A university robotics laboratory needs an Earth test vehicle for a small lunar rover: a four-wheeled driving prototype for sand pits, rock fields and public classes. An operator drives it by radio. It must measure the ground ahead and see the whole horizon in one image. It must also show the solar panels that a flight rover would carry.

Two people take it out in a car and make it ready without tools. It works outdoors on dry sand, dust and rock, never in rain. The laboratory builds two a year.

These units are given:
- range scanner, 62 x 96 x 104 mm, looking forward over 60 x 50 degrees
- computer, 115 x 101 x 27 mm
- camera, 44 x 44 x 32 mm, with a C-mount lens
- inertial unit, 30 x 40 x 22 mm
- radio, 60 x 18 x 80 mm
- 24 dummy solar cells, 60 mm square, facing up while driving

| Target or limit | Value |
|---|---|
| Mass, ready to drive | at most 10 kg |
| Size when driving, length x width x height | within 650 x 600 x 550 mm |
| Size in the car, length x width x height | within 600 x 500 x 350 mm |
| Speed on level ground | at least 0.2 m/s |
| Dry sand slope, climbing and turning | 20 degrees |
| Clearance under the body, level ground | at least 130 mm |
| Rock under one wheel, all four still touching | 100 mm high |
| Running time at 43 W mean, 14.8 V supply | at least 2 h |
| Pitching moment on one side's running gear | 15 N m |
| Sideways push at the highest point | 50 N |
| Upward pull at the middle of a panel's outer edge | 50 N |
| Parts and shop work, without the given units | at most 12,000 euros each |

# The design

## What the ground and the car ask for

I size the drives for 11 kg, or 108 N, in case the mass runs over. Each wheel then carries 27 N on level ground.

| Torque per wheel, at 110 mm radius | N m |
|---|---|
| 20 degree slope: 108 x sin 20 x 0.11 / 4 | 1.0 |
| Sand drag, taken as 15% of the load | 0.4 |
| Turning on the spot, friction 0.6: 27 x 0.6 x 179/293 x 0.11 | 1.1 |
| Total | 2.5 |

The car sets the other hard limit. A rover with 130 mm under its belly and a view over its own panels stands far above 350 mm, so the legs must fold. A mirror that sinks gives that height some slack.

## Four layout choices

| Question | Chosen | Rejected | Why it loses |
|---|---|---|---|
| Four wheels on rough ground | a rocker on each side, joined by a differential | a spring at each wheel | a 100 mm rock shifts load between the wheels, unless the springs are long and soft |
| Steering | skid | four steered wheels | four more motors, against 1.1 N m from drives already there |
| Whole horizon | fixed camera under a curved mirror | panning camera | it never sees all round at once |
| Car size | folding legs | removable legs | plugs and fasteners at every outing |

The differential uses four bought mitre gears. A cross beam would also work, but it would sweep through space that the computer, battery or mast needs.

## Wheels that clear a 100 mm rock

The drum is 200 mm across and 80 wide, with 24 grousers 10 mm high. That puts the axle at 110 mm, above the rock. A 150 mm drum would put it at 85.

The motor sits almost wholly inside the drum. The gearmotor gives 2.5 N m at 25 rpm; I count on 2 steady and 4 at peak, or 36 N at the ground. Climbing takes 1.4, and turning on the slope 2.5 for a short time.

Two 10 x 22 x 6 bearings stand 13 mm apart, outboard of the drum's middle. With half the rover on one wheel, the nearer bearing sees 54 x 37.5 / 13 = 156 N, about an eighth of its static rating. A side thrust of 110 N at the ground can add 110 x 110 / 13 = 930 N, and the sum still stays within that rating. A lip seal on a hardened ring keeps sand out.

## Rockers, and what happens at their stops

With one wheel on the 100 mm rock, its rocker pitches asin(100/358) = 16 degrees. The body takes half, so each rocker turns 8 degrees against it. The stops stand at 20.

At a stop, 15 N m passes from the rocker through a 12 mm half shaft to a pinned collar, which lands under a side rail. At the shaft's 4 mm cross hole the torsion is about 15,000 / 243 = 62 MPa. The rocker's pin carries 15 / 0.012 = 1,250 N at each shear face. The collar's pin is held mainly on one side and takes 15 / 0.007 = 2,140 N there. The collar presses the rail with about 1.3 kN, which together with the wheels' load bends the shaft there to about 130 MPa.

A milled cradle, dowelled to the gear case and to both pivot plates, keeps the four rocker bearings in line. The bolted frame alone would leave that to screw clearance.

The body rides 6 degrees nose up, which is what shifting one side gear by a tooth gives. This leaves 146 mm under the tail.

## Legs that fold inward

Each strut turns 80 degrees on a pin whose outer end is raised 15 degrees. The tilt brings the wheel's centre from 232 mm to about 169 mm from the rover's middle. A level pin would leave the rover 595 wide, too wide for the car.

A tapered bolt latches each strut at both ends of its travel. At peak drive it holds 27 x 0.156 + 36 x 0.193 = 11 N m, or about 370 N at its 30 mm radius. In the strut's 20 x 8 section, less the bolt's 8 x 3 way, this bends to about 21 MPa in the strut's own plane. The wheel's middle stands 98 mm outboard of the strut's root, and its 45 N in all add at most 45 x 98 / 148 = 30 MPa across the strut's thickness.

Disc springs and acetal washers give an unlatched leg about 2.9 N m of friction against 2.3 of weight and spring, so it should stay where a hand leaves it.

## Mirror and wings

The lens ends at one focus of a hyperbolic mirror. The horizon falls at 18 mm radius on a mirror of 35, so the image also covers sky above it. The mirror's 6.35 mm post passes through a clear disc, where side struts would block the view. A quarter turn lets it sink 40 mm.

A 50 N push at the top bends the post to 50 x 84 / 25.1 = 167 MPa where it leaves its bush. Across the corners of its square end it reaches 50 x 43.7 / 12.5 = 175 MPa. 7075 leaves a factor of nearly three. The bush presses the acrylic with about 8 MPa.

Twelve cells sit on each wing, 384 x 138 mm. Friction hinges hold it level or hanging. Two tapered spars, bonded to the wing's sheet, carry an upward pull to the hinges' heels, at about 50 MPa beside the screws if the bond holds.

## Making two a year

At this volume, and with the cost limit, no piece gets its own mould or die. Gears, bearings, hinges and gearmotors are catalogue parts.

| Pieces | Material | Process | What it asks of the shape |
|---|---|---|---|
| Wheels, hubs, housings, bearing noses, mast tubes | 6061-T6 | turning, then drilling or milling | mating diameters in one chucking |
| Struts | 7075-T6 | milling | all holes from one side |
| Half shafts, mirror post | 7075-T6 | turning | stepped bar, cross holes |
| Stub axles | 42CrMo4 | turning, broaching | a through bore for the broach |
| Rocker plates and covers, cradle, gear case, pivot plates | 6061-T6 | milling | holes and seats located from one datum face |
| Grousers, skins, deck, floor, brackets | 5052-H32 | laser, some bent | inside radius of one thickness |
| Frames, top rails | 6061-T6 | laser, drilling | flat profiles |
| Wing edge ribs | 7075-T6 | milling from 3 mm sheet | straight strips |
| Clear disc | acrylic | laser, turning | rim turned to thickness |
| Gold film, dummy cells | PET | cutting | flat pieces |

## Power and wiring

A 98 Wh pack stands upright near the tail and comes out through a floor hatch. The battery feed is fused at 10 A. A relay cuts the drives if the computer stops pulsing.

Each motor's six wires run in a channel in the strut, part at a plug and enter the body through a grommet beside the pivot. A leg therefore comes off with the body shut.

## Assembly and service

1. Build each drive and close it onto its strut.
2. Set and time the gears in their case, then slide in the half shafts with their bearings already pressed on.
3. Dowel the case to the cradle, and build the frame and pivot plates round it.
4. Fit the electronics, then the rockers and their leads.
5. Close the tail, and put in the battery from below.
6. Lower the deck with its camera; add skins, wings, mast and wheels.

## Check against the brief

| Target | Verdict |
|---|---|
| Mass 10 kg | missed: the budget is 10.95 kg, and no single piece weighs as much as the excess. Will the laboratory accept this, and what the brakes below add? |
| Driving size | met: 578 x 595 x 491 mm, within 650 x 600 x 550 |
| Car size | met: about 545 x 484 x 313 mm, within 600 x 500 x 350 |
| No tools | met: latches, lock screw, wings and mirror work by hand, with the belly on a box |
| Speed | met: 0.26 m/s at the drum, for 0.2 |
| 20 degree sand | climbing torque suffices if shared evenly; grip, and turning on the slope, to be tested |
| Clearance | met: 146 mm at the tail, for 130 |
| 100 mm rock | met: 8 of 20 degrees used |
| Running time | met without the brakes below: 98 / 43 = 2.3 h with a new pack; to keep 2 h, all four together may draw 98 / 2 - 43 = 6 W, to be checked when they are chosen |
| Whole horizon | met by geometry: no other part of the rover rises to the mirror's horizon |
| Given units and cells | met: all are fitted; with the nose up, the scanner measures level ground from 254 / tan 19 = 740 mm ahead of it |
| 15 N m | met by calculation: bending and torsion make about 145 MPa in the shaft, which yields at about 500; the collar's pin shears at 2,140 / 7.6 = 280 MPa, and spring-hard 301 bears over 400 |
| 50 N on the mast | strength met by calculation; on level ground the push doesn't tip the rover, 50 x 0.486 = 24 N m against 107 x 0.272 = 29 |
| 50 N on a wing | to be tested: between the spars the 3 mm edge rib, with 40 mm of sheet helping, may reach about 240 MPa; that is near the yield of 6061-T6, so the rib is 7075-T6, which yields at about 500 |
| Cost | not costed; stock sheet, bar and catalogue parts serve it, but parts and shop work must be priced against the 12,000 euros before release |

These weak spots stay open:
- Grouser screws have three turns of thread in the 1.6 mm drum and rely on threadlocker; if any work loose in trial drives, they need longer screws with nuts inside the drum.
- The legs' friction depends on how acetal behaves in dust, which is to be tested; if it falls below 2.3 N m, stronger disc springs are needed.
- The body keeps out spilled sand, not rain. Whether it keeps out fine dust is to be tested; seams that leak must be sealed.

## It can creep away or topple onto someone

There is no parking brake. Shorted motors only slow the rover, so it creeps on a slope. Each motor needs a brake that grips when its power is off, at some cost in mass and current; it must hold well over 1.0 / 246 = 0.004 N m at the motor's shaft, which only just balances 20 degrees. The housings keep about 25 mm free behind each motor for it, and its two wires need a larger plug on each strut.

The push on the mast sets the length of the motor housings. With housings 25 mm shorter, 107 x 0.247 = 26 N m would stand against its 24, too close to tipping. As built it is 29, at 595 mm driving width and about 484 in the car. On a 20 degree side slope the push tips it: even with its mass no higher than the axles, only 107 x (0.272 cos 20 - 0.11 sin 20) = 23 N m resist. So does a lengthwise push once brakes hold the wheels, against 107 x 0.179 = 19. Must the rover stand these too? If so, the mast must be lower and the wheelbase longer.

The model that follows has no brakes yet. They, the pricing and the laboratory's answers on mass and tipping hold up its release.

design.py (build123d, millimetres) builds the pieces and their assembly, and ends with product, the parts list, where each made piece names the folder of its shop programs. Its other words: bodies: what moves as one, the first standing still; joins: how the copies of a body hold; joints: a tree, each at 0 in the pose drawn; stops: copies that meet at the end of a range; couples: gears, screws, belts and cables; rolls: how it runs on the floor; springs: their two ends; order: each copy with the way it comes from, and how far; show: about six seconds of the product at work; along: threaded on before the wire is fixed; yearly: how many are made in a year; spec: the ratings, loads, sizes and flows of such a product; drives: what moves each axis; harnesses: wires and cables with their ends, holds and runs, cut to length; tolerances: datums, sizes and fits that matter, by piece. Part 1 of 4:

FILE: design.py
"""Moonraker lunar rover, engineering model: four driven wheels on two rockers, a mitre-gear differential, folding struts and wings."""

import functools
from collections import namedtuple
from math import asin, atan2, cos, degrees, hypot, radians, sin, sqrt, tan

from build123d import *


UP, DOWN, LEFT, RIGHT, AFT, FORE = (0, 0, 1), (0, 0, -1), (1, 0, 0), (-1, 0, 0), (0, 1, 0), (0, -1, 0)
ON = (Align.CENTER, Align.CENTER, Align.MIN)
UNDER = (Align.CENTER, Align.CENTER, Align.MAX)
PITCH = {3: 0.5, 4: 0.7, 5: 0.8}
M3_CLEAR, M3_LOOSE, M3_SINK, CLINCH_HOLE = 3.4, 3.6, 6.9, 4.2
SPIGOT_PLAY, PRESS = 0.04, 0.02
DOWEL_D, DOWEL_SLIP = 3, 0.02  # ISO 2338 m6
K_FACTOR = 0.38
EDGE_BREAK = 0.3
SHEET_BREAK = 0.2  # milled on the open edges of wings, floor, deck and skins, which are drawn square

# Wheel. Places along a wheel's axis count from the rover's centre plane.
TRACK = 464
DRUM_D, DRUM_W, DRUM_WALL = 200, 80, 1.6
SPOKES, SPOKE_W, SPOKE_T, SPOKE_FILLET, RIM_LIP = 6, 22, 3, 5, 0.5
WHEEL_PAD = 5
PAD_POCKET_D, PAD_POCKET_H = 14, 6
WHEEL_FACE = TRACK / 2 + DRUM_W / 2
GROUSERS, GROUSER_H, GROUSER_W, GROUSER_T = 24, 10, 10, 0.76
GROUSER_SCREW, GROUSER_SPARE, SPARE_D = 33, 11, 2
HUB_D, HUB_T, BOSS_D, BOSS_H, HUB_CIRCLE = 82, 4, 26, 16.5, 64
HUB_SPIGOT, HUB_RECESS, HUB_DEPTH, SET_SCREW_Z = 0.8, 35, 17, 11

# Wheel drive
HOUSING_D, HOUSING_FACE = 62, 250
HOUSING_WALL, HOUSING_MOUTH, HOUSING_LAND, HOUSING_ROOM, HOUSING_BORE = 1, 48, 8.5, 71.5, 41
NOSE_CIRCLE, NOSE_SCREWS, FOOT_CIRCLE = 55, 8, 52
FOOT_DOWEL_ANGLES, FOOT_DOWEL_L, FOOT_DOWEL_IN = (200, 340), 12, 6
ADAPTER_T, ADAPTER_SPIGOT, REGISTER_D, REGISTER_H = 4.5, 2, 40, 1
NOSE_T, NOSE_D, NOSE_LIP, NOSE_SHOULDER = 3, 31, 3, 5
SEAL_RING, RING_GLUE = (28, 32, 17), 0.04  # needle-bearing inner ring IR 28 x 32 x 17
WHEEL_BEARING, SPACER_L, END_PLAY = (10, 22, 6), 7, 0.1  # 6900-2RS
SEAL = (SEAL_RING[1], 45, 7)  # DIN 3760 AS seal with dust lip
AXLE_D, AXLE_FLAT, AXLE_TAIL, SOCKET_L = 12, 1, 2.1, 20
AXLE_SCREW, AXLE_SCREW_L, KEY_PORT_D, KEY_PORT_ANGLE = 4, 4, 5.5, 17.5
CLIP_GROOVE, CLIP_SLOT = 9.6, 1.1  # DIN 471, 10 mm shaft
GEARHEAD, MOTOR, ENCODER = (32, 33), (25, 29), (22, 5)  # diameter and length
GEARHEAD_CIRCLE, GEARHEAD_PILOT = 26, 18  # face of a 32 mm planetary gearhead
SHAFT_D, SHAFT_FLAT, SHAFT_L = 6, 0.5, 21
BEARING_FLOOR = HOUSING_FACE + ADAPTER_T - REGISTER_H
BEARING_STACK = 2 * WHEEL_BEARING[2] + SPACER_L
AXLE_L = WHEEL_FACE + WHEEL_PAD + HUB_DEPTH - BEARING_FLOOR

# Rocker block and struts
BLOCK_X, BLOCK_LEAN, BLOCK_R, FOLD_U = 125, 15, 33, 23
PLATE_T, COVER_T, SHIM_T = 5, 14, 0.5
STRUT_L, STRUT_W, STRUT_T, STRUT_ROOT, STRUT_DISC, STRUT_FILLET = 180, 20, 8, 20, 64, 3.5
SLOT = STRUT_T + 2 * SHIM_T + END_PLAY
STRUT_DOWN, STRUT_UP = 30, 50
FOLD_PIN_D, BUSH_D = 12, 14  # ISO 3547 bush
FRICTION_D, PRESSURE_T, WASHER_BORE = 32, 1.21, 12.2
DISC_D, DISC_T, DISC_FREE, DISC_FITTED = 25, 0.7, 1.6, 1  # DIN 2093 C 25, 580 N as fitted
COVER_SCREWS = [(side * u, v) for u, v in ((18, 27.5), (23, -27.5)) for side in (1, -1)]
COVER_BORE, COVER_BORE_H = 6.5, 3.1
COVER_POCKET, POCKET_R, POCKET_W = 12, 21, 18
LUG_GAP, SKID = 28, (32, 7, 16)
ROCKER_BOSS_D, ROCKER_BOSS_V, ROCKER_BOSS_L, ROCKER_PIN = 26, 3, 18, 11.5
POST_R, POST_H, POST_D, SPRING_D = 74, 7, 6, 6.5
CAP_T, CAP_TAIL, CAP_SCREW_R = 1.52, 85, 110
CHANNEL_R, CHANNEL_W, CHANNEL_H, OUTLET_L = 124, 5, 5.5, 18  # the motor lead's way under the cap
BODY_GROMMET, GROMMET_PANEL, GROMMET_SKIN = (10, 7, 14, 2), 1.5, 0.8  # hole, bore, flange diameter and thickness
CLIP_R, CLIP_REACH, CLIP_T, CABLE_D, POWER_CABLE_D = 66, 5, 1, 4, 6
PLUG_R, PLUG_SIDE, PLUG_OFF = 100, 9, 6

# Latch on the inboard face of each strut. Places count from the fold pin
WAY_W, WAY_H, BOLT_PLAY = 8, 3, 0.06
BOLT_NOSE, BOLT_GRIP, BOLT_TAIL, BOLT_H, BOLT_TAPER, BOLT_STROKE = 28, 50, 56, 6, 5, 6
GRIP_W, NOTCH_ROOT, NOTCH_FILLET = 26, 25, 2.5
KEEPER, KEEPER_W, KEEPER_ROOF, KEEPER_SCREW = (36, 86), 10, 2, 82
BOLT_SPRING_D, BOLT_SPRING_WIRE, BOLT_SPRING_COILS, BOLT_SPRING_FREE, BOLT_SPRING_IN = 4, 0.5, 16, 24, 12

# Differential
ROCKER_BEARING = (12, 24, 6)  # 6901-2RS, clearance C3 for its tight seat
ROCKER_SEAT, CASE_BORE = ROCKER_BEARING[1] - PRESS, ROCKER_BEARING[1] + 0.01  # N7 in the pivot plates, H7 in the case
MODULE, TEETH, FACE_W, BACKLASH = 1.25, 30, 7, 0.12
SIDE_GEAR_BACK, IDLER_BACK, GEAR_PIN_X, SPIDER_D = 32, 26.5, 27, 8
SIDE_HUB_D, IDLER_HUB_D, MESH_BACK, LEDGE_GAP = 24, 18, 4, 0.25
CASE_L, CASE_W, CASE_TOP, CASE_R, ROOM_R, BEARING_LIP = 89, 60, 22, 18, 14, 21
WELL, BAY_W, WELL_R = (51, 44), 29, 6.5
CASE_SCREWS = [(x * 40, y * 16.5) for x in (1, -1) for y in (1, -1)]
CASE_DOWEL_X, CASE_DOWEL_L, FRAME_DOWEL_Y, FRAME_DOWEL_L = 36, 10, 15, 20
HALF_SHAFT, SHAFT_BAR, COLLAR_D = (14, 127), 15.875, 14
ROCKER_SWING, STOP_X, STOP_R, STOP_T, STOP_CROWN = 20, 89, 17.5, 8, 8
LOCK_D, LOCK_L, LOCK_HEAD, LOCK_TURNS = 4, 16, (16, 3.5), 9  # DIN 653 thumb screw
LOCK_Y, LOCK_SOCKET, COLLAR_PIN_L = 1.6, 5, 20
CRADLE_T, CRADLE_W, CRADLE_Y = 6.35, 10, 28
PIVOT_L, PIVOT_T, PIVOT_TOP, PIVOT_BOSS_D, PIVOT_BOSS_H, PIVOT_SEAT = 80, 3, 17, 32, 11.5, 10
PIVOT_SCREWS_Y, GROMMET_Y, GROMMET_Z, GROMMET_SEAT = (-35, -21, 21, 35), 28, -5, 16

# Body. Heights count from the rocker axis; the nose points to -y.
TRIM = 6  # the body rides nose up by one tooth of the differential
NOSE_Y, TAIL_Y, KINK_Y = -157, 173, -35
HALF_W, DECK_HALF_W = 94, 51.5
FLOOR_Z, KNEE_Z, TOP_Z, NOSE_Z = -28, 18, 150, 141
RAIL, TOP_RAIL_T, FRAME_T, FRAME_W = 9.525, 9.53, 6.35, 10
DECK_T, SHEET_T, FLOOR_T, TAIL_T, SKIN_T, FOIL_T = 1.9, 1.21, 0.91, 0.91, 0.46, 0.125
FOIL_HOLE, SEAM = 7, 0.5
LIP_H, SKIN_FOOT, SKIRT_TOP, SKIRT_FOIL_TOP = 8, -0.9, 16.3, 8.2
WINDOW, WINDOW_Z = (50, 34, 11), 44
GASKET_W, GASKET_T = 6, 9
SWITCH_AT, AERIAL_AT, CHARGE_AT = (-52, 33), (69, -4), (-72, -5)
SWITCH_PEGS, PEG_D, JACK_FLAT, SOCKET_FLATS = [(11, 0), (-11, 0)], 3, 0.4, 11
FLOOR_SCREWS_Y, DECK_SCREWS_Y = (-125, -10, 60, 140), (-20, 20, 60)
SKIRT_SCREWS_Y, RAIL_HOLES_Y = (-138, -50, 50, 154), (-110, -90, -70, 80, 100, 120)
SIDE_LEAN = degrees(atan2(HALF_W - DECK_HALF_W, TOP_Z - KNEE_Z))
DECK_SLOPE = degrees(atan2(TOP_Z - NOSE_Z, KINK_Y - NOSE_Y))
RAIL_X, TOP_RAIL_X = HALF_W - RAIL / 2, DECK_HALF_W - TOP_RAIL_T / 2
RAIL_Z = (FLOOR_Z + RAIL / 2, KNEE_Z - RAIL / 2)
RAIL_FORE, RAIL_AFT = NOSE_Y + FRAME_T, TAIL_Y - FRAME_T
SIDE_SCREWS_S, END_SCREWS_Z, FRAME_HOLES_Z = (17, 62, 108), (-5, 58, 110), (44, 68, 88, 100)
DECK_Z = TOP_Z + DECK_T

# Wings
WING_L, WING_W, WING_T, WING_IN = 384, 138, 1.21, 58
CELL, CELL_GAP, CELL_T, CELL_ROWS, CELL_COLUMNS, CELL_IN = 60, 3, 0.25, 6, 2, 70
HINGES_Y, HINGE_X, HINGE_L, HINGE_T, KNUCKLE_D = (-126, 142), 57.5, 32, 3.5, 7
HINGE_DECK_Y, HINGE_WING_Y, HINGE_WING_X = (-9, 9), (-11, 0, 11), 66
HINGE_HEEL = (7.5, 11, 3.5)
SPAR_T, SPAR_ROOT, SPAR_SHOULDER, SPAR_TIP, SPAR_TIP_W = 3.04, 62.5, 75, 192, 6
BAR_T, BAR_W, BAR_HALF_L, BAR_PITCH = 6.35, 8, 51, 11
RIB, RIB_IN, EDGE_RIB_L, END_RIB_L = 3, 0.5, 374, 120
WING_Y, WING_Z, WING_FOLD = (NOSE_Y + TAIL_Y) / 2, DECK_Z + BAR_T, 72
BOND_AT, BOND_X = (64, 186), 2.5 * BAR_PITCH  # ends of the bonding leads

# Mast
TUBE_D, TUBE_BORE, TUBE_L, HOOD_L = 58, 51, 40, 28
BEAD_D, BEAD_H = 59.5, 2
TUBE_THREAD, TUBE_PITCH, TUBE_SPIGOT = 55, 0.75, 7.5  # M55 x 0.75 filter thread
PANE_D, PANE_T, PANE_RIM, HOOD_GAP = 53.6, 20, 8.5, 0.3
GUIDE_D, GUIDE_HEAD, GUIDE_HEAD_H, GUIDE_BORE = 9, (9.4, 10.4), 8.5, 6.4
GUIDE_PITCH, GUIDE_THREAD_L, GUIDE_NOSE, GUIDE_NUT = 0.75, 3.5, 2.5, (11, 2)  # M9 x 0.75 panel nut
BAYONET_PIN, BAYONET_Z, BAYONET_PLAY, BAYONET_MOUTH, BAYONET_TURN = (2, 10), 3.5, 0.08, 2.4, 90
CORD_D, CORD_SQUEEZE, CORD_GROOVE = 1.5, 0.2, 2  # O-ring 6 x 1.5
FOOT_H, FOOT_BORE, MAST_CIRCLE = 13, 37, 44
BARREL_D, BARREL_BORE, BARREL_FLANGE, BARREL_FOOT, BARREL_HEAD, BARREL_SPIGOT = 38, 34.925, 56, 3, 5, 5
THUMB_Z, THUMB_TURN = 9, -30
MAST_POST_D, MAST_POST_L = 6.35, 71
SQUARE, SQUARE_PLAY, SQUARE_L, POST_THREAD_L = 4.76, 0.03, 14.5, 7.5  # 3/16 inch broach
MIRROR_D, MIRROR_A, MIRROR_B, MIRROR_RIM = 70, 34, 64, 3  # half-axes of the hyperbola
MIRROR_CORE, MIRROR_FLAT = 15, 10
CROWN_D, CROWN_T, RING_D, RING_H, RING_FLARE = 102, 1.5, 75, 15, 3
CLEAR_RING_D, CLEAR_RING_T = 94, 3

# Equipment
COMPUTER, COMPUTER_Y = (115, 101, 27), -92
SCANNER, SCANNER_Y, SCANNER_PAD_Z, SCANNER_PAD_Y = (62, 96, 104), -102, 129, (-100, -60)
CAMERA, CAMERA_Z, LENS, LENS_RING = (44, 44, 32), 29, (32, 52), (36, 6)  # the lens ends at the mirror's second focus
IMU, IMU_X = (30, 40, 22), 60
RADIO, RADIO_Y = (60, 18, 80), 148
BATTERY, PAD, PAD_FITTED, CHOCK = (70, 32, 150), (12, 132, 3), 2, (24, 24, 23)
BATTERY_PORT, BATTERY_PORT_Z = (11.9, 5.7, 6.2), 16  # MR30 socket
HATCH, HATCH_T, HATCHWAY, HATCH_SCREW = (128, 66), 1.52, (120, 34), (30, 28)
BULKHEAD_Y, BULKHEAD_HALF_W, BULKHEAD_FLANGE, BULKHEAD_FOOT, BULKHEAD_FOOT_Y = 86, 62, 32, 26, 66
STRAP_W, STRAP_Z, STRAP_X = 24, 58, 45
STANDOFF_H, BOARD_T, BOARD_INSET, BOARD_CORNER = 6, 1.6, 4, 2
POWER_BOARD, POWER_BOARD_Z = (112, 54), 7
MOTOR_BOARD, MOTOR_BOARD_X, MOTOR_BOARD_Z = (52, 88), 27, 82
MOUNT_X, MOUNT_Y = 60, 46
LID_Z = CASE_TOP + SHEET_T
RAIL_UNDER = TOP_Z - RAIL
BATTERY_Y, BELLY_Z = BULKHEAD_Y + PAD_FITTED + BATTERY[1] / 2, FLOOR_Z - FLOOR_T

# Worked out from the above
STRUT_FACE = PLATE_T + SHIM_T + STRUT_T
AXLE_V = -STRUT_L * sin(radians(STRUT_DOWN))
AXLE_Y = FOLD_U + STRUT_L * cos(radians(STRUT_DOWN))
AXLE_DROP = -(STRUT_FACE * sin(radians(BLOCK_LEAN)) + AXLE_V * cos(radians(BLOCK_LEAN)))
HOUSING_L = HOUSING_FACE - (BLOCK_X + STRUT_FACE * cos(radians(BLOCK_LEAN)) - AXLE_V * sin(radians(BLOCK_LEAN)))
AXLE_Z = DRUM_D / 2 + GROUSER_H
PIVOT_Z = AXLE_Z + AXLE_DROP
SPRING_L = 2 * (FOLD_U + POST_R * cos(radians(STRUT_DOWN))) - POST_D


# ---------------------------------------------------------------- features

Bore = namedtuple("Bore", "at along d depth tap thread ream sink", defaults=(0, 0, False, 0))


def tapped(at, along, thread, size=3):
    return Bore(at, along, size - PITCH[size], thread + 3 * PITCH[size], size, thread)


def dowel_hole(at, along, depth, tight=False):
    return Bore(at, along, DOWEL_D - PRESS if tight else DOWEL_D + DOWEL_SLIP, depth, ream=True, sink=DOWEL_D + 0.6)


def polar(r, angle):
    return r * cos(radians(angle)), r * sin(radians(angle))


def circle_of(d, count, start=0):
    return [polar(d / 2, start + 360 * k / count) for k in range(count)]


def corners(x, y):
    return [(a * x, b * y) for a in (1, -1) for b in (1, -1)]


def outline(points, plane=Plane.XY):
    with BuildSketch(plane) as sketch:
        with BuildLine():
            Polyline(*points, close=True)
        make_face()
    return sketch.sketch


def half_section(points):
    """Radius and height of each corner of a turned piece."""
    return outline(points, Plane.XZ)


@functools.cache
def hole_room(d, depth, tap, thread, sink):
    mouth = [(tap / 2, -0.6), (tap / 2, thread), (d / 2, thread)] if tap else [(d / 2, -0.6)]
    mouth = [(sink / 2 + 0.6, -0.6), (d / 2, (sink - d) / 2)] if sink else mouth
    with BuildPart(mode=Mode.PRIVATE) as room:
        revolve(half_section([(0, -0.6), *mouth, (d / 2, depth), (0, depth + 0.3 * d)]), Axis.Z)
    return room.part


def drill(holes):
    add([Plane(h.at, z_dir=h.along).location * hole_room(h.d, h.depth, h.tap, h.thread, h.sink) for h in holes], mode=Mode.SUBTRACT)


def allowance(t, angle=90):
    """Every bend has an inside radius of one thickness."""
    return radians(abs(angle)) * (1 + K_FACTOR) * t


def setback(t):
    """From the outside of a square bend to its bend line."""
    return 2 * t - allowance(t) / 2


def fold(blank, t, bends, base):
    """Bends a blank about lines along X, given as (y, angle) in rising order; leg number base stays flat."""
    place, start, legs, solids = Location(), -500, [], []
    for y, angle in [*bends, (500, 0)]:
        end = y - allowance(t, angle) / 2
        faces = (blank & Pos(0, (start + end) / 2) * Face.make_rect(1000, end - start)).faces()
        legs.append(place)
        solids += [(place, Solid.extrude(face, (0, 0, t))) for face in faces]
        if angle:
            edges = [face.edges().sort_by(Axis.Y)[-1] for face in faces]
            centre = Vector(0, end, 2 * t if angle > 0 else -t)
            solids += [(place, Solid.revolve(Face.extrude(edge, (0, 0, t)), abs(angle), Axis(centre, (angle, 0, 0)))) for edge in edges]
            place = place * Pos(centre) * Rot(angle, 0, 0) * Pos(-centre) * Pos(0, -allowance(t, angle))
        start = y + allowance(t, angle) / 2
    add([legs[base].inverse() * place * solid for place, solid in solids])


def punch(points, d):
    with Locations(*points):
        Circle(d / 2, mode=Mode.SUBTRACT)


# ---------------------------------------------------------------- wheel

GROUSER_ANGLES = [360 * k / GROUSERS for k in range(GROUSERS)]
PAD_POCKETS = circle_of(HUB_CIRCLE, SPOKES, 180 / SPOKES)
WHEEL_HOLES = [Bore((*p, WHEEL_PAD), DOWN, M3_CLEAR, WHEEL_PAD + SPOKE_T + 1) for p in circle_of(HUB_CIRCLE, SPOKES)]
# A grouser's screws have three turns of thread in the drum's wall: they run in free, are tightened to 0.3 N m and set with liquid threadlocker.
DRUM_HOLES = [tapped((*polar(DRUM_D / 2, a), side * GROUSER_SCREW - DRUM_W / 2), (*polar(-1, a), 0), DRUM_WALL + 1.5) for a in GROUSER_ANGLES
              for side in (1, -1)]
DRUM_HOLES += [Bore((*polar(DRUM_D / 2, a), side * GROUSER_SPARE - DRUM_W / 2), (*polar(-1, a), 0), SPARE_D, DRUM_WALL + 1) for a in GROUSER_ANGLES
               for side in (1, -1)]


def make_wheel():
    r, seat = DRUM_D / 2, SEAL[1] / 2
    with BuildPart() as wheel:
        revolve(half_section([(seat, WHEEL_PAD - 0.3), (seat + 0.3, WHEEL_PAD), (HUB_D / 2, WHEEL_PAD), (HUB_D / 2, 0), (r, 0), (r, -DRUM_W),
                              (r - DRUM_WALL, -DRUM_W), (r - DRUM_WALL, -SPOKE_T), (seat, -SPOKE_T)]), Axis.Z)
        with BuildSketch() as windows:
            Circle(r - DRUM_WALL - RIM_LIP)
            Circle(HUB_D / 2 + 1, mode=Mode.SUBTRACT)
            with PolarLocations(r / 2, SPOKES):
                Rectangle(r, SPOKE_W, mode=Mode.SUBTRACT)
            fillet(windows.vertices(), SPOKE_FILLET)
        extrude(amount=-SPOKE_T, mode=Mode.SUBTRACT)
        mouth, back, front, _ = wheel.faces().filter_by(Plane.XY).sort_by(Axis.Z)
        rims = [*mouth.wires(), front.outer_wire(), *(wire for face in (back, front) for wire in face.inner_wires() if len(wire.edges()) > 1)]
        chamfer([edge for rim in rims for edge in rim.edges()], EDGE_BREAK)
        with Locations(*[(*p, WHEEL_PAD) for p in PAD_POCKETS]):
            Cylinder(PAD_POCKET_D / 2, PAD_POCKET_H, align=UNDER, mode=Mode.SUBTRACT)
        drill(WHEEL_HOLES + DRUM_HOLES)
    return wheel.part


GROUSER_BENDS = [(side * (GROUSER_W / 2 - setback(GROUSER_T)), 90) for side in (-1, 1)]


def grouser_blank():
    with BuildSketch() as blank:
        RectangleRounded(DRUM_W, GROUSER_W + 2 * GROUSER_H - 4 * setback(GROUSER_T), 4)
        punch([(side * GROUSER_SCREW, 0) for side in (1, -1)], 3.2)
        punch([(side * GROUSER_SPARE, 0) for side in (1, -1)], SPARE_D)
    return blank.sketch


def make_grouser():
    with BuildPart() as grouser:
        fold(grouser_blank(), GROUSER_T, GROUSER_BENDS, 1)
    return grouser.part


HUB_HOLES = [tapped((*p, HUB_T), DOWN, HUB_T + 1.5) for p in circle_of(HUB_CIRCLE, SPOKES, 90)]
HUB_HOLES += [tapped((BOSS_D / 2, 0, SET_SCREW_Z), RIGHT, 9.5, 5)]


def make_hub():
    top, spigot, bore = HUB_T + BOSS_H, (SEAL[1] - SPIGOT_PLAY) / 2, AXLE_D / 2
    with BuildPart() as hub:
        revolve(half_section([(0, top), (BOSS_D / 2 - 1, top), (BOSS_D / 2, top - 1), (BOSS_D / 2, HUB_T), (HUB_D / 2 - 0.5, HUB_T),
                              (HUB_D / 2, HUB_T - 0.5), (HUB_D / 2, 0), (spigot, 0),
                              (spigot, -HUB_SPIGOT), (HUB_RECESS / 2, -HUB_SPIGOT), (HUB_RECESS / 2, 0), (bore + 0.5, 0), (bore, 0.5),
                              (bore, HUB_DEPTH), (0, HUB_DEPTH)]), Axis.Z)
        drill(HUB_HOLES)
    return hub.part


# ---------------------------------------------------------------- wheel drive

AXLE_FLAT_Z, AXLE_FLAT_W = AXLE_L - HUB_DEPTH + SET_SCREW_Z, 8
SOCKET_PILOT, SOCKET_PLAY, AXLE_BORE = 5, 0.04, 6.2
AXLE_SCREW_HOLE = Bore((WHEEL_BEARING[0] / 2, 0, BEARING_STACK / 2), RIGHT, AXLE_SCREW - PITCH[AXLE_SCREW], 5.5, AXLE_SCREW, 4.6)


def flatted(d, flat):
    with BuildSketch() as shape:
        Circle(d / 2)
        with Locations((d - flat, 0)):
            Rectangle(d, d, mode=Mode.SUBTRACT)
    return shape.sketch


def make_stub_axle():
    """A set screw between the bearings bears on the gearhead's flat. It is hollow behind the socket, so that the broach passes right through."""
    seat, r = WHEEL_BEARING[0] / 2, (AXLE_D - 0.03) / 2
    with BuildPart() as axle:
        revolve(half_section([(SOCKET_PILOT / 2, -AXLE_TAIL), (seat - 0.3, -AXLE_TAIL), (seat, 0.3 - AXLE_TAIL), (seat, -CLIP_SLOT),
                              (CLIP_GROOVE / 2, -CLIP_SLOT), (CLIP_GROOVE / 2, 0), (seat, 0),
                              (seat, BEARING_STACK), (r, BEARING_STACK), (r, AXLE_L - 0.5), (r - 0.5, AXLE_L), (AXLE_BORE / 2, AXLE_L),
                              (AXLE_BORE / 2, SOCKET_L - AXLE_TAIL), (SOCKET_PILOT / 2, SOCKET_L - AXLE_TAIL)]), Axis.Z)
        with Locations((AXLE_D - AXLE_FLAT, 0, AXLE_FLAT_Z)):
            Box(AXLE_D, AXLE_D, AXLE_FLAT_W, mode=Mode.SUBTRACT)
        extrude(Pos(0, 0, -AXLE_TAIL) * flatted(SHAFT_D + SOCKET_PLAY, SHAFT_FLAT), SOCKET_L, mode=Mode.SUBTRACT)
        drill([AXLE_SCREW_HOLE])
    return axle.part


NOSE_SEAT = BEARING_STACK + END_PLAY - REGISTER_H
NOSE_SPIGOT = REGISTER_H - 0.2
NOSE_HOLES = [Bore((*p, NOSE_T), DOWN, M3_CLEAR, NOSE_T + 1) for p in circle_of(NOSE_CIRCLE, NOSE_SCREWS)]
NOSE_TOP, RING_SEAT = NOSE_SEAT + NOSE_LIP, (SEAL_RING[0] - RING_GLUE) / 2
NOSE_HOLES += [Bore((*polar(RING_SEAT, KEY_PORT_ANGLE), BEARING_STACK / 2 - REGISTER_H), (*polar(-1, KEY_PORT_ANGLE), 0), KEY_PORT_D, 5)]
NOSE_OUTSIDE = [(RING_SEAT - 0.4, NOSE_TOP), (RING_SEAT, NOSE_TOP - 1), (RING_SEAT, NOSE_SHOULDER), (NOSE_D / 2, NOSE_SHOULDER), (NOSE_D / 2, NOSE_T),
                (HOUSING_D / 2, NOSE_T)]


def make_bearing_nose():
    """A hardened ring, set on with demountable retaining compound, is the land of the wheel's seal and shuts the port to the axle's set screw."""
    seat, spigot = WHEEL_BEARING[1] / 2, (REGISTER_D - SPIGOT_PLAY) / 2
    with BuildPart() as nose:
        revolve(half_section([(seat - 1.5, NOSE_TOP), *NOSE_OUTSIDE, (HOUSING_D / 2, 0), (spigot, 0), (spigot, -NOSE_SPIGOT),
                              (seat + 0.4, -NOSE_SPIGOT), (seat, 0.4 - NOSE_SPIGOT), (seat, NOSE_SEAT), (seat - 1.5, NOSE_SEAT)]), Axis.Z)
        drill(NOSE_HOLES)
    return nose.part


SPACER_D, SPACER_BORE = WHEEL_BEARING[1] - 0.1, 19
SPACER_PORT = Bore((SPACER_D / 2, 0, SPACER_L / 2), RIGHT, AXLE_SCREW + 0.4, 3)


def make_bearing_spacer():
    with BuildPart() as spacer:
        Cylinder(SPACER_D / 2, SPACER_L, align=ON)
        Hole(SPACER_BORE / 2)
        drill([SPACER_PORT])
    return spacer.part


ADAPTER_HOLES = [Bore((*p, ADAPTER_T), DOWN, M3_CLEAR, ADAPTER_T + 1) for p in circle_of(NOSE_CIRCLE, NOSE_SCREWS)]
ADAPTER_HOLES += [Bore((*p, ADAPTER_T - REGISTER_H), DOWN, M3_CLEAR, ADAPTER_T, sink=M3_SINK) for p in circle_of(GEARHEAD_CIRCLE, 4)]


def make_motor_adapter():
    spigot, floor = (HOUSING_MOUTH - SPIGOT_PLAY) / 2, ADAPTER_T - REGISTER_H
    with BuildPart() as adapter:
        revolve(half_section([(GEARHEAD_PILOT / 2, 0), (REGISTER_D / 2, 0), (REGISTER_D / 2, -ADAPTER_SPIGOT), (spigot - 0.4, -ADAPTER_SPIGOT),
                              (spigot, 0.4 - ADAPTER_SPIGOT), (spigot, 0), (HOUSING_D / 2, 0),
                              (HOUSING_D / 2, ADAPTER_T), (REGISTER_D / 2 + 0.3, ADAPTER_T), (REGISTER_D / 2, ADAPTER_T - 0.3),
                              (REGISTER_D / 2, floor), (GEARHEAD_PILOT / 2, floor)]), Axis.Z)
        drill(ADAPTER_HOLES)
    return adapter.part


HOUSING_FOOT = Plane(Pos(0, 0, -HOUSING_L) * Rot(-BLOCK_LEAN, 0, 0))
HOUSING_BLANK = round(HOUSING_L + HOUSING_D / 2 * tan(radians(BLOCK_LEAN))) + 1
HOUSING_HOLES = [tapped((*p, 0), DOWN, 5.5) for p in circle_of(NOSE_CIRCLE, NOSE_SCREWS)]
FOOT_HOLES = [tapped(tuple(HOUSING_FOOT.from_local_coords(p)), tuple(HOUSING_FOOT.z_dir), 7.5) for p in circle_of(FOOT_CIRCLE, 6)]
FOOT_DOWELS = [dowel_hole(tuple(HOUSING_FOOT.from_local_coords(polar(FOOT_CIRCLE / 2, a))), tuple(HOUSING_FOOT.z_dir), FOOT_DOWEL_IN + 1, True)
               for a in FOOT_DOWEL_ANGLES]


def make_motor_housing():
    """Two dowels that don't stand opposite locate and clock its slanted foot on the strut, and take the drive's torque."""
    r, mouth = HOUSING_D / 2, HOUSING_MOUTH / 2
    with BuildPart() as housing:
        revolve(half_section([(mouth, -0.5), (mouth + 0.5, 0), (r, 0), (r, -HOUSING_BLANK), (HOUSING_BORE / 2, -HOUSING_BLANK),
                              (HOUSING_BORE / 2, -HOUSING_ROOM), (r - HOUSING_WALL, -HOUSING_ROOM),
                              (r - HOUSING_WALL, -HOUSING_LAND), (mouth, -HOUSING_LAND)]), Axis.Z)
        split(bisect_by=HOUSING_FOOT)
        drill(HOUSING_HOLES + FOOT_HOLES + FOOT_DOWELS)
    return housing.part


# ---------------------------------------------------------------- struts and rocker block

FOOT_SCREWS = [(STRUT_L + x, y) for x, y in circle_of(FOOT_CIRCLE, 6, STRUT_DOWN)]
STRUT_HOLES = [Bore((0, 0, STRUT_T), DOWN, BUSH_D, STRUT_T + 1, ream=True, sink=BUSH_D + 0.6)]
STRUT_DOWELS = [polar(FOOT_CIRCLE / 2, a + turn) for turn in (STRUT_DOWN, 180 - STRUT_DOWN) for a in FOOT_DOWEL_ANGLES]  # a pair for either end of a block
STRUT_HOLES += [dowel_hole((STRUT_L + x, y, STRUT_T), DOWN, STRUT_T + 1) for x, y in STRUT_DOWELS]
STRUT_HOLES += [Bore((*p, STRUT_T), DOWN, M3_CLEAR, STRUT_T + 1) for p in FOOT_SCREWS]
STRUT_HOLES += [tapped((x, 0, STRUT_T), DOWN, STRUT_T + 1) for x in (CLIP_R, POST_R, KEEPER_SCREW, CAP_SCREW_R)]
WAY = (BOLT_NOSE - 1, BOLT_GRIP + BOLT_STROKE + 1)
CHANNEL = (CHANNEL_R, STRUT_L - HOUSING_BORE / 2 + 2)


def make_strut():
    with BuildPart() as strut:
        with BuildSketch() as shape:
            Circle(STRUT_ROOT)
            Rectangle(STRUT_L, STRUT_W, align=(Align.MIN, Align.CENTER))
            with Locations((STRUT_L, 0)):
                Circle(STRUT_DISC / 2)
            necks = shape.vertices().filter_by(lambda v: abs(abs(v.Y) - STRUT_W / 2) < 0.01).sort_by(Axis.X)
            fillet(necks, STRUT_FILLET)
            punch([(STRUT_L, 0)], HOUSING_BORE)
        extrude(amount=STRUT_T)
        with BuildSketch():  # the latch bolt's way
            with Locations((sum(WAY) / 2, 0)):
                SlotCenterToCenter(WAY[1] - WAY[0], WAY_W)
        extrude(amount=WAY_H, mode=Mode.SUBTRACT)
        with BuildSketch():  # the motor lead's channel
            with Locations((sum(CHANNEL) / 2, 0)):
                SlotCenterToCenter(CHANNEL[1] - CHANNEL[0], CHANNEL_W)
        extrude(amount=CHANNEL_H, mode=Mode.SUBTRACT)
        drill(STRUT_HOLES)
    return strut.part


def make_inboard_cap():
    with BuildPart() as cap:
        with BuildSketch() as shape:
            with Locations((STRUT_L, 0)):
                Circle(STRUT_DISC / 2)
                Rectangle(CAP_TAIL, STRUT_W, align=(Align.MAX, Align.CENTER))
            fillet(shape.vertices().filter_by(lambda v: abs(abs(v.Y) - STRUT_W / 2) < 0.01), STRUT_FILLET)
            punch([*FOOT_SCREWS, (CAP_SCREW_R, 0)], M3_CLEAR)
            with Locations((CHANNEL_R + OUTLET_L / 2, 0)):
                SlotCenterToCenter(OUTLET_L, CHANNEL_W + 3, mode=Mode.SUBTRACT)
        extrude(amount=CAP_T)
    return cap.part


SHAFT_WAY = Vector(0, sin(radians(BLOCK_LEAN)), -cos(radians(BLOCK_LEAN)))
PLATE_HOLES = [Bore((side * FOLD_U, 0, PLATE_T), DOWN, FOLD_PIN_D + 0.03, PLATE_T + 1, ream=True, sink=FOLD_PIN_D + 0.6) for side in (1, -1)]
PLATE_HOLES += [tapped((*p, PLATE_T), DOWN, PLATE_T + 1.5) for p in COVER_SCREWS]
SHAFT_BORE = Bore(tuple(SHAFT_WAY * ROCKER_BOSS_L), tuple(-SHAFT_WAY), ROCKER_BEARING[0], ROCKER_BOSS_L + 8, ream=True, sink=ROCKER_BEARING[0] + 0.6)
ROCKER_PIN_HOLE = Bore(tuple(SHAFT_WAY * ROCKER_PIN + Vector(ROCKER_BOSS_D / 2, 0, 0)), RIGHT, 4, ROCKER_BOSS_D + 1)
NOTCHES = [Pos(end * FOLD_U, 0) * Rot(0, 0, 90 + end * (angle - 90)) for end in (1, -1) for angle in (-STRUT_DOWN, STRUT_UP)]
BOLT_W, TAPER_END = WAY_W - BOLT_PLAY, BLOCK_R + 1


def wedge(start, end):
    """Corners of the taper that the latch bolt's nose and its notches share."""
    half = [(r, BOLT_W / 2 - (TAPER_END - r) * tan(radians(BOLT_TAPER))) for r in (start, end)]
    return [(r, -y) for r, y in half] + half[::-1]


def make_rocker_plate():
    """The notches in its rim latch each strut, spread or stowed. Stowed, the rover stands on the skid behind it, clear of the spring."""
    with BuildPart() as plate:
        with Locations((0, ROCKER_BOSS_V)):
            Cylinder(ROCKER_BOSS_D / 2, 2 * ROCKER_BOSS_L, align=UNDER)
        split(bisect_by=Plane(SHAFT_WAY * ROCKER_BOSS_L, z_dir=-SHAFT_WAY))
        with BuildSketch():
            SlotCenterToCenter(2 * FOLD_U, 2 * BLOCK_R)
        extrude(amount=PLATE_T)
        with BuildSketch() as notches:
            with Locations(*NOTCHES):
                add(outline(wedge(NOTCH_ROOT, BLOCK_R + 6)))
            fillet(notches.vertices(), NOTCH_FILLET)
        extrude(amount=PLATE_T, mode=Mode.SUBTRACT)
        with BuildSketch():
            with Locations((0, SKID[1] / 2 - BLOCK_R)):
                SlotOverall(*SKID[:2])
        extrude(amount=-SKID[2])
        drill([*PLATE_HOLES, SHAFT_BORE, ROCKER_PIN_HOLE])
    return plate.part


COVER_HOLES = [Bore((side * FOLD_U, 0, COVER_T), DOWN, FOLD_PIN_D - PRESS, COVER_T + 1, ream=True, sink=FOLD_PIN_D + 0.6) for side in (1, -1)]
COVER_HOLES += [Bore((*p, COVER_T), DOWN, M3_CLEAR, COVER_T + SLOT + 1) for p in COVER_SCREWS]
FOLD_PINS = [(side * FOLD_U, 0) for side in (1, -1)]
BRAKE_RECESS = (FRICTION_D + 1, PRESSURE_T + DISC_FITTED + SHIM_T - END_PLAY)


def make_rocker_cover():
    """Its two lugs space it from the plate and stop the struts at both ends of the fold."""
    with BuildPart() as cover:
        with BuildSketch():
            SlotCenterToCenter(2 * FOLD_U, 2 * BLOCK_R)
        extrude(amount=COVER_T)
        chamfer(cover.faces().sort_by(Axis.Z)[-1].edges(), 1)
        with BuildSketch():
            SlotCenterToCenter(2 * FOLD_U, 2 * BLOCK_R)
            Rectangle(4 * BLOCK_R, LUG_GAP, mode=Mode.SUBTRACT)
            for side in (1, -1):
                with Locations((side * FOLD_U, 0)):
                    Circle(STRUT_ROOT + 2.5, mode=Mode.SUBTRACT)
                    for angle in (-STRUT_DOWN, 0, STRUT_UP / 2, STRUT_UP):
                        Rectangle(2 * BLOCK_R, STRUT_W, rotation=90 + side * (angle - 90), align=(Align.MIN, Align.CENTER), mode=Mode.SUBTRACT)
        extrude(amount=-SLOT)
        with BuildSketch():
            SlotOverall(26, POCKET_W, rotation=90)
            for side in (1, -1):
                with BuildLine(mode=Mode.PRIVATE):
                    arc = CenterArc((side * FOLD_U, 0), POCKET_R, 90 - side * 115, side * 70)
                SlotArc(arc, POCKET_W)
        extrude(amount=COVER_POCKET, dir=UP, mode=Mode.SUBTRACT)
        with Locations(*FOLD_PINS):
            Cylinder(BRAKE_RECESS[0] / 2, BRAKE_RECESS[1], align=ON, mode=Mode.SUBTRACT)
        with Locations(*[(*p, COVER_T) for p in COVER_SCREWS]):
            Cylinder(COVER_BORE / 2, COVER_BORE_H, align=UNDER, mode=Mode.SUBTRACT)
        drill(COVER_HOLES)
    return cover.part


def make_pressure_plate():
    """Both fold pins keep it from turning. A disc spring on each squeezes a strut between two acetal washers:
    2.9 N m of friction against 2.3 of weight and spring, so an unlatched leg stays where it is put."""
    with BuildPart() as plate:
        with BuildSketch() as shape:
            Rectangle(2 * FOLD_U, FOLD_PIN_D)
            with Locations(*FOLD_PINS):
                Circle(FRICTION_D / 2)
            fillet(shape.vertices().filter_by(lambda v: abs(abs(v.Y) - FOLD_PIN_D / 2) < 0.01), 1)
            punch(FOLD_PINS, WASHER_BORE)
        extrude(amount=PRESSURE_T)
    return plate.part


def make_friction_washer():
    with BuildPart() as washer:
        Cylinder(FRICTION_D / 2, SHIM_T, align=ON)
        Hole(WASHER_BORE / 2)
    return washer.part


BOLT_SPRING_Z, BOLT_SPRING_HOLE, BOLT_SPRING_L = -BOLT_H / 2, BOLT_SPRING_D + 0.3, BOLT_SPRING_IN + BOLT_STROKE
KEEPER_H = BOLT_H + END_PLAY + KEEPER_ROOF
KEEPER_HOLES = [Bore((x, 0, 0), DOWN, 3.2, KEEPER_H + 1) for x in (CLIP_R, KEEPER_SCREW)]


def make_latch_bolt():
    """It lies in the strut like a key and wedges into a notch. Finger and thumb draw it back by its grips; between the notches it rides on the rim."""
    with BuildPart() as bolt:
        with BuildSketch() as shank:
            add(outline(wedge(BOLT_NOSE, TAPER_END)))
            with Locations((TAPER_END, 0)):
                Rectangle(BOLT_GRIP - TAPER_END, BOLT_W, align=(Align.MIN, Align.CENTER))
            fillet(shank.vertices().group_by(Axis.X)[0], 0.8)
        extrude(amount=WAY_H)
        with BuildSketch() as back:
            add(shank.sketch)
            with Locations((BOLT_GRIP, 0)):
                RectangleRounded(BOLT_TAIL - BOLT_GRIP, GRIP_W, 1.5, align=(Align.MIN, Align.CENTER))
            fillet(back.vertices().filter_by(lambda v: abs(v.X - BOLT_GRIP) < 0.01 and abs(v.Y) < WAY_W), NOTCH_FILLET)
        extrude(amount=-BOLT_H)
        with Locations(Plane((BOLT_TAIL, 0, BOLT_SPRING_Z), z_dir=RIGHT)):
            Cylinder(BOLT_SPRING_HOLE / 2, BOLT_SPRING_IN, align=ON, mode=Mode.SUBTRACT)
    return bolt.part


def make_latch_keeper():
    """Its roof keeps the bolt in the strut; its foot seats the spring and ends the stroke."""
    with BuildPart() as keeper:
        with BuildSketch():
            with Locations((sum(KEEPER) / 2, 0)):
                RectangleRounded(KEEPER[1] - KEEPER[0], KEEPER_W, 2)
        extrude(amount=-KEEPER_H)
        Box(2 * (BOLT_TAIL + BOLT_STROKE), KEEPER_W, KEEPER_H - KEEPER_ROOF, align=UNDER, mode=Mode.SUBTRACT)
        drill(KEEPER_HOLES)
    return keeper.part


def make_latch_spring():
    with BuildPart() as spring:
        Cylinder(BOLT_SPRING_D / 2, BOLT_SPRING_L, align=ON)
        Hole(BOLT_SPRING_D / 2 - BOLT_SPRING_WIRE)
    return spring.part


STUD_L, STUD_NECK, STUD_RELIEF = 6, 2.3, 1.1
POST_TOP, POST_GROOVE, POST_GROOVE_D = POST_H + 3, 1.1, 4


def stud(z, way, length=STUD_L):
    """An M3 stud with its relief, from a shoulder at z to its tip."""
    return [(r, z + way * h) for r, h in ((STUD_NECK / 2, 0), (STUD_NECK / 2, STUD_RELIEF), (1.5, STUD_RELIEF), (1.5, length - 0.4), (1.1, length),
                                          (0, length))]


TOMMY_HOLE = Bore((POST_D / 2, 0, 3), RIGHT, 2, POST_D + 1)


def make_spring_post():
    """It is set with threadlocker and tightened by its cross hole."""
    r, low, high = POST_D / 2, POST_H - POST_GROOVE / 2, POST_H + POST_GROOVE / 2
    with BuildPart() as post:
        revolve(half_section([(0, POST_TOP), (r, POST_TOP), (r, high), (POST_GROOVE_D / 2, high), (POST_GROOVE_D / 2, low), (r, low), (r, 0),
                              *stud(0, -1)]), Axis.Z)
        drill([TOMMY_HOLE])
    return post.part


SPRING_WIRE, SPRING_FREE, SPRING_COILS = 0.7, 135, 175
SPRING_TENSION = 1.8  # newtons, wound in


def make_deployment_spring():
    """Folding the struts up stretches it round the cover's rim. It helps the hand to spread the legs; it doesn't raise the body."""
    with BuildPart() as spring:
        Cylinder(SPRING_D / 2, SPRING_L, align=ON)
        Hole(SPRING_D / 2 - SPRING_WIRE)
    return spring.part


# ---------------------------------------------------------------- differential

CASE_SEAT = CASE_L / 2 - ROCKER_BEARING[2]
PIVOT_BEARING_X = HALF_W + PIVOT_SEAT - ROCKER_BEARING[2]
# A DIN 988 shim, picked in steps of 0.1, sets the end play between the collar and the pivot bearing.
COLLAR = (CASE_L / 2, PIVOT_BEARING_X - SHIM_T - END_PLAY)
SHAFT_BODY = (COLLAR[0] + 4, STOP_X - STOP_T / 2 - 0.5)
HALF_SHAFT_HOLES = [Bore((0, 6, GEAR_PIN_X), FORE, 4, 13), Bore((6, 0, BLOCK_X - ROCKER_PIN), RIGHT, 4, 13),
                    Bore((0, COLLAR_D / 2, STOP_X), FORE, 4, COLLAR_D + 1)]


def make_half_shaft():
    r, (inner, outer) = ROCKER_BEARING[0] / 2, HALF_SHAFT
    with BuildPart() as shaft:
        revolve(half_section([(0, inner), (r - 0.5, inner), (r, inner + 0.5), (r, COLLAR[0]), (COLLAR_D / 2, COLLAR[0]), (COLLAR_D / 2, SHAFT_BODY[0]),
                              *((SHAFT_BAR / 2, z) for z in SHAFT_BODY), (COLLAR_D / 2, SHAFT_BODY[1]), (COLLAR_D / 2, COLLAR[1]),
                              (r, COLLAR[1]), (r, outer - 0.5), (r - 0.5, outer), (0, outer)]), Axis.Z)
        drill(HALF_SHAFT_HOLES)
    return shaft.part


STOP_BORE = Bore((0, 0, STOP_T), DOWN, COLLAR_D + 0.03, STOP_T + 1, ream=True)
STOP_PIN_HOLE = Bore((*polar(STOP_R, TRIM - 90), STOP_T / 2), (*polar(1, TRIM + 90), 0), 4, STOP_R + STOP_CROWN + 1)
STOP_SOCKET = STOP_PIN_HOLE._replace(d=LOCK_D + 1, depth=LOCK_SOCKET)


def make_stop_collar():
    """Its two sloping faces land flat under the upper side rail, on both sides of the body at once.
    For transport, the lock screw runs up into the socket under its pin and holds both rockers level."""
    faces = [tuple(Vector(along, KNEE_Z - RAIL).rotate(Axis.Z, -ROCKER_SWING))[:2] for along in (STOP_CROWN, STOP_R)]
    half = [(1, STOP_CROWN), *faces, (faces[1][0], -STOP_R - 1)]
    with BuildPart() as collar:
        with BuildSketch():
            add(outline(half[::-1] + [(-x, y) for x, y in half]))
            Circle(STOP_R, mode=Mode.INTERSECT)
        extrude(amount=STOP_T)
        drill([STOP_BORE, STOP_PIN_HOLE, STOP_SOCKET])
    return collar.part


CRADLE_L = 2 * (HALF_W - RAIL)
CRADLE_SCREWS = [(side * CRADLE_Y, FLOOR_Z + CRADLE_T / 2) for side in (1, -1)]
CRADLE_HOLES = [Bore((*p, CRADLE_T), DOWN, M3_LOOSE, CRADLE_T + 1) for p in CASE_SCREWS]
CRADLE_HOLES += [tapped((x, y, CRADLE_T / 2), RIGHT if x > 0 else LEFT, 8.5) for x, y in corners(CRADLE_L / 2, CRADLE_Y)]
CASE_DOWELS = [(side * CASE_DOWEL_X, 0) for side in (1, -1)]
FRAME_DOWELS = [(side * FRAME_DOWEL_Y, FLOOR_Z + CRADLE_T / 2) for side in (1, -1)]
CRADLE_HOLES += [dowel_hole((*p, CRADLE_T), DOWN, CRADLE_T + 1, True) for p in CASE_DOWELS]
CRADLE_HOLES += [dowel_hole((x, y, CRADLE_T / 2), RIGHT if x > 0 else LEFT, 8, True) for x, y in corners(CRADLE_L / 2, FRAME_DOWEL_Y)]
CRADLE_WINDOWS = [(-MOUNT_X, 28), (0, 44), (MOUNT_X, 28)]


def make_cradle():
    """Dowelled to the differential case and to both pivot plates, it keeps the four rocker bearings in line."""
    with BuildPart() as cradle:
        with BuildSketch():
            RectangleRounded(CRADLE_L, 2 * CRADLE_Y + CRADLE_W, 1)
            for x, length in CRADLE_WINDOWS:
                with Locations((x, 0)):
                    RectangleRounded(length, 2 * CRADLE_Y - CRADLE_W, 7, mode=Mode.SUBTRACT)
        extrude(amount=CRADLE_T)
        drill(CRADLE_HOLES)
    return cradle.part


PIVOT_SCREWS = [(y, z) for y in PIVOT_SCREWS_Y for z in RAIL_Z]
GROMMETS = [(side * GROMMET_Y, GROMMET_Z) for side in (1, -1)]
PIVOT_HOLES = [Bore((*p, 0), UP, M3_CLEAR, PIVOT_T + 1) for p in PIVOT_SCREWS + CRADLE_SCREWS]
PIVOT_HOLES += [Bore((*p, 0), UP, BODY_GROMMET[0], PIVOT_T + 1) for p in GROMMETS]
PIVOT_HOLES += [dowel_hole((*p, 0), UP, PIVOT_T + 1) for p in FRAME_DOWELS]

def bearing_seat(d, depth, through):
    """A 6901 seat from z = 0 inward, with its lead-in and the lip behind it."""
    r = d / 2
    return half_section([(0, 0), (r + 0.4, 0), (r, 0.4), (r, depth), (BEARING_LIP / 2, depth), (BEARING_LIP / 2, through), (0, through)])


def make_pivot_plate():  # behind the rocker block
    with BuildPart() as plate:
        with BuildSketch():
            with Locations((0, (FLOOR_Z + PIVOT_TOP) / 2)):
                RectangleRounded(PIVOT_L, PIVOT_TOP - FLOOR_Z, 2)
        extrude(amount=PIVOT_T)
        Cylinder(PIVOT_BOSS_D / 2, PIVOT_BOSS_H, align=ON)
        revolve(bearing_seat(ROCKER_SEAT, PIVOT_SEAT, PIVOT_BOSS_H), Axis.Z, mode=Mode.SUBTRACT)
        with Locations(*[(*p, GROMMET_PANEL) for p in GROMMETS]):
            Cylinder(GROMMET_SEAT / 2, PIVOT_T, align=ON, mode=Mode.SUBTRACT)
        drill(PIVOT_HOLES)
    return plate.part


CASE_ROOM = (2 * (SIDE_GEAR_BACK + MESH_BACK + 0.5), 2 * IDLER_BACK + END_PLAY)
GEAR_TIP_D = MODULE * (TEETH + sqrt(2))
CASE_POCKETS = [(size, r, -d / 2 - LEDGE_GAP) for size, r, d in ((CASE_ROOM, ROOM_R, IDLER_HUB_D), ((CASE_ROOM[0], BAY_W), WELL_R, SIDE_HUB_D),
                                                                  (WELL, WELL_R, round(GEAR_TIP_D, 1)))]
CASE_FOOT = FLOOR_Z + CRADLE_T
CASE_HOLES = [tapped((*p, z), way, 6.5) for p in CASE_SCREWS for z, way in ((CASE_TOP, DOWN), (CASE_FOOT, UP))]
SPIDER_HOLE = Bore((0, CASE_W / 2, 0), FORE, SPIDER_D - PRESS / 2, CASE_W + 0.5, ream=True, sink=SPIDER_D + 0.6)
# A 4 mm rod through each side gear's cross hole finds these two holes only when the right teeth are in mesh. The pins are driven out through them.
TIMING_Y = round((SIDE_HUB_D / 2 - CASE_FOOT) / 2 * tan(radians(TRIM)), 1)
CASE_FOOT_HOLES = [Bore((side * GEAR_PIN_X, TIMING_Y, CASE_FOOT), UP, 5.2, 10) for side in (1, -1)]
CASE_FOOT_HOLES += [dowel_hole((*p, CASE_FOOT), UP, 5) for p in CASE_DOWELS]


def make_differential_case():
    """Its stepped floor lies just under the gears' hubs and rims, and carries each gear until its shaft is in."""
    with BuildPart() as case:
        with BuildSketch(Plane.XY.offset(CASE_FOOT)):
            RectangleRounded(CASE_L, CASE_W, CASE_R)
        extrude(amount=CASE_TOP - CASE_FOOT)
        for size, r, floor in CASE_POCKETS:
            with BuildSketch(Plane.XY.offset(floor)):
                RectangleRounded(*size, r)
            extrude(amount=CASE_TOP - floor, mode=Mode.SUBTRACT)
        chamfer(case.faces().sort_by(Axis.Z)[-1].inner_wires()[0].edges(), 0.8)
        for side in (1, -1):
            revolve(Pos(side * CASE_L / 2, 0) * Rot(0, -side * 90, 0) * bearing_seat(CASE_BORE, ROCKER_BEARING[2], 10), Axis.X, mode=Mode.SUBTRACT)
        drill([*CASE_HOLES, *CASE_FOOT_HOLES, SPIDER_HOLE])
    return case.part


IMU_SCREWS = [(0, -14), (0, 14)]


def make_differential_lid():
    with BuildPart() as lid:
        with BuildSketch():
            RectangleRounded(CASE_L, CASE_W, CASE_R)
            RectangleRounded(IMU_X + IMU[0] / 2, IMU[1], 3, align=(Align.MIN, Align.CENTER))
            punch(CASE_SCREWS + [(IMU_X + x, y) for x, y in IMU_SCREWS], M3_CLEAR)
        extrude(amount=SHEET_T)
    return lid.part


# ---------------------------------------------------------------- frame, under the skins

def half_width(z):
    return HALF_W - max(z - KNEE_Z, 0) * tan(radians(SIDE_LEAN))


def deck_height(y):
    return TOP_Z - max(KINK_Y - y, 0) * tan(radians(DECK_SLOPE))


def slant(z):
    """Height on the leaning side, measured along it from the knee."""
    return (z - KNEE_Z) / cos(radians(SIDE_LEAN))


def end_outline(top):
    half = [(HALF_W, FLOOR_Z), (HALF_W, KNEE_Z), (half_width(top), top)]
    return outline(half + [(-x, z) for x, z in half[::-1]])


END_SCREWS = [(side * (half_width(z) - FRAME_W / 2), z) for z in END_SCREWS_Z for side in (1, -1)]


def rail_ends(top):
    return [(side * x, z) for x, z in ((RAIL_X, RAIL_Z[0]), (RAIL_X, RAIL_Z[1]), (TOP_RAIL_X, top - RAIL / 2)) for side in (1, -1)]


def frame_holes(top):
    holes = [Bore((*p, FRAME_T), DOWN, M3_CLEAR, FRAME_T + 1, sink=M3_SINK) for p in rail_ends(top)]
    holes += [tapped((*p, FRAME_T), DOWN, FRAME_T + 1.5) for p in END_SCREWS]
    for side in (1, -1):
        holes += [Bore((side * (half_width(z) - FRAME_W / 2), z, FRAME_T), DOWN, 4.5, FRAME_T + 1) for z in FRAME_HOLES_Z]
        for s in SIDE_SCREWS_S:
            z = KNEE_Z + s * cos(radians(SIDE_LEAN))
            holes.append(tapped((side * half_width(z), z, FRAME_T / 2), (-side * cos(radians(SIDE_LEAN)), -sin(radians(SIDE_LEAN)), 0), 6.5))
    return holes


def end_frame(top):
    with BuildPart() as frame:
        extrude(end_outline(top), FRAME_T)
        with BuildSketch() as opening:
            add(end_outline(top))
            offset(amount=-FRAME_W, kind=Kind.INTERSECTION)
            fillet(opening.vertices(), 4)
        extrude(amount=FRAME_T, mode=Mode.SUBTRACT)
        drill(frame_holes(top))
    return frame.part


def make_nose_frame():
    return end_frame(NOSE_Z)


def make_tail_frame():
    return end_frame(TOP_Z)


RAIL_HOLES = [tapped((0, RAIL_FORE, 0), AFT, 6.5), tapped((0, RAIL_AFT, 0), FORE, 6.5)]
RAIL_HOLES += [tapped((RAIL / 2, y, 0), RIGHT, RAIL + 1.5) for y in PIVOT_SCREWS_Y + SKIRT_SCREWS_Y]
RAIL_HOLES += [tapped((0, y, -RAIL / 2), UP, RAIL + 1.5) for y in FLOOR_SCREWS_Y]
RAIL_HOLES += [tapped((STOP_X - RAIL_X, LOCK_Y, -RAIL / 2), UP, RAIL + 1.5, LOCK_D)]
RAIL_HOLES += [Bore((RAIL / 2, y, 0), RIGHT, 4.5, RAIL + 1) for y in RAIL_HOLES_Y]
RAIL_HOLES += [Bore((RAIL / 2, y, z - RAIL_Z[0]), RIGHT, M3_LOOSE, RAIL + 1) for y, z in CRADLE_SCREWS + FRAME_DOWELS]


def make_side_rail():
    with BuildPart() as rail:
        with Locations((0, (RAIL_FORE + RAIL_AFT) / 2)):
            Box(RAIL, RAIL_AFT - RAIL_FORE, RAIL)
        drill(RAIL_HOLES)
    return rail.part


BULKHEAD_SCREW_Y = BULKHEAD_Y + BULKHEAD_FLANGE / 2
SLOPE_SCREW_Y = -80
TOP_RAIL_HOLES = [tapped((RAIL_FORE, NOSE_Z - RAIL / 2, 0), LEFT, 6.5), tapped((RAIL_AFT, TOP_Z - RAIL / 2, 0), RIGHT, 6.5)]
TOP_RAIL_HOLES += [tapped((y, TOP_Z, 0), FORE, 6) for y in DECK_SCREWS_Y]
TOP_RAIL_HOLES += [tapped((y + step, z, 0), FORE, 6 + z - TOP_Z) for y, z in zip(HINGES_Y, (DECK_Z, TOP_Z)) for step in HINGE_DECK_Y]
TOP_RAIL_HOLES += [tapped((SLOPE_SCREW_Y, deck_height(SLOPE_SCREW_Y), 0), (*polar(1, DECK_SLOPE - 90), 0), 6)]
TOP_RAIL_HOLES += [tapped((y, z, 0), AFT, 6) for y, z in (*((y, SCANNER_PAD_Z) for y in SCANNER_PAD_Y), (BULKHEAD_SCREW_Y, RAIL_UNDER))]


def make_top_rail():
    """It falls toward the nose; a level pad above carries the front hinge bar, one below the scanner."""
    a, b, end = HINGES_Y[0] - HINGE_L / 2, HINGES_Y[0] + HINGE_L / 2, SCANNER_PAD_Y[1] + 8
    with BuildPart() as rail:
        side = outline([(RAIL_FORE, SCANNER_PAD_Z), (end, SCANNER_PAD_Z), (KINK_Y, RAIL_UNDER), (RAIL_AFT, RAIL_UNDER), (RAIL_AFT, TOP_Z),
                        (KINK_Y, TOP_Z),
                        (b, deck_height(b)), (b, DECK_Z), (a, DECK_Z), (a, deck_height(a)), (RAIL_FORE, deck_height(RAIL_FORE))])
        extrude(side, TOP_RAIL_T / 2, both=True)
        drill(TOP_RAIL_HOLES)
    return rail.part


COMPUTER_SCREWS, RADIO_SCREWS = corners(45, 38), [(-20, 0), (20, 0)]
FLOOR_SCREWS = [(side * RAIL_X, y) for side in (1, -1) for y in FLOOR_SCREWS_Y]
UNIT_SCREWS = [(x, COMPUTER_Y + y) for x, y in COMPUTER_SCREWS] + [(side * TOP_RAIL_X, BULKHEAD_FOOT_Y) for side in (1, -1)]
UNIT_SCREWS += [(x, RADIO_Y + y) for x, y in RADIO_SCREWS]
HATCH_SCREWS = [(x, BATTERY_Y + y) for x, y in corners(*HATCH_SCREW)]
HATCH_AFT, HATCH_FORE = HATCH_SCREWS[::2], HATCH_SCREWS[1::2]
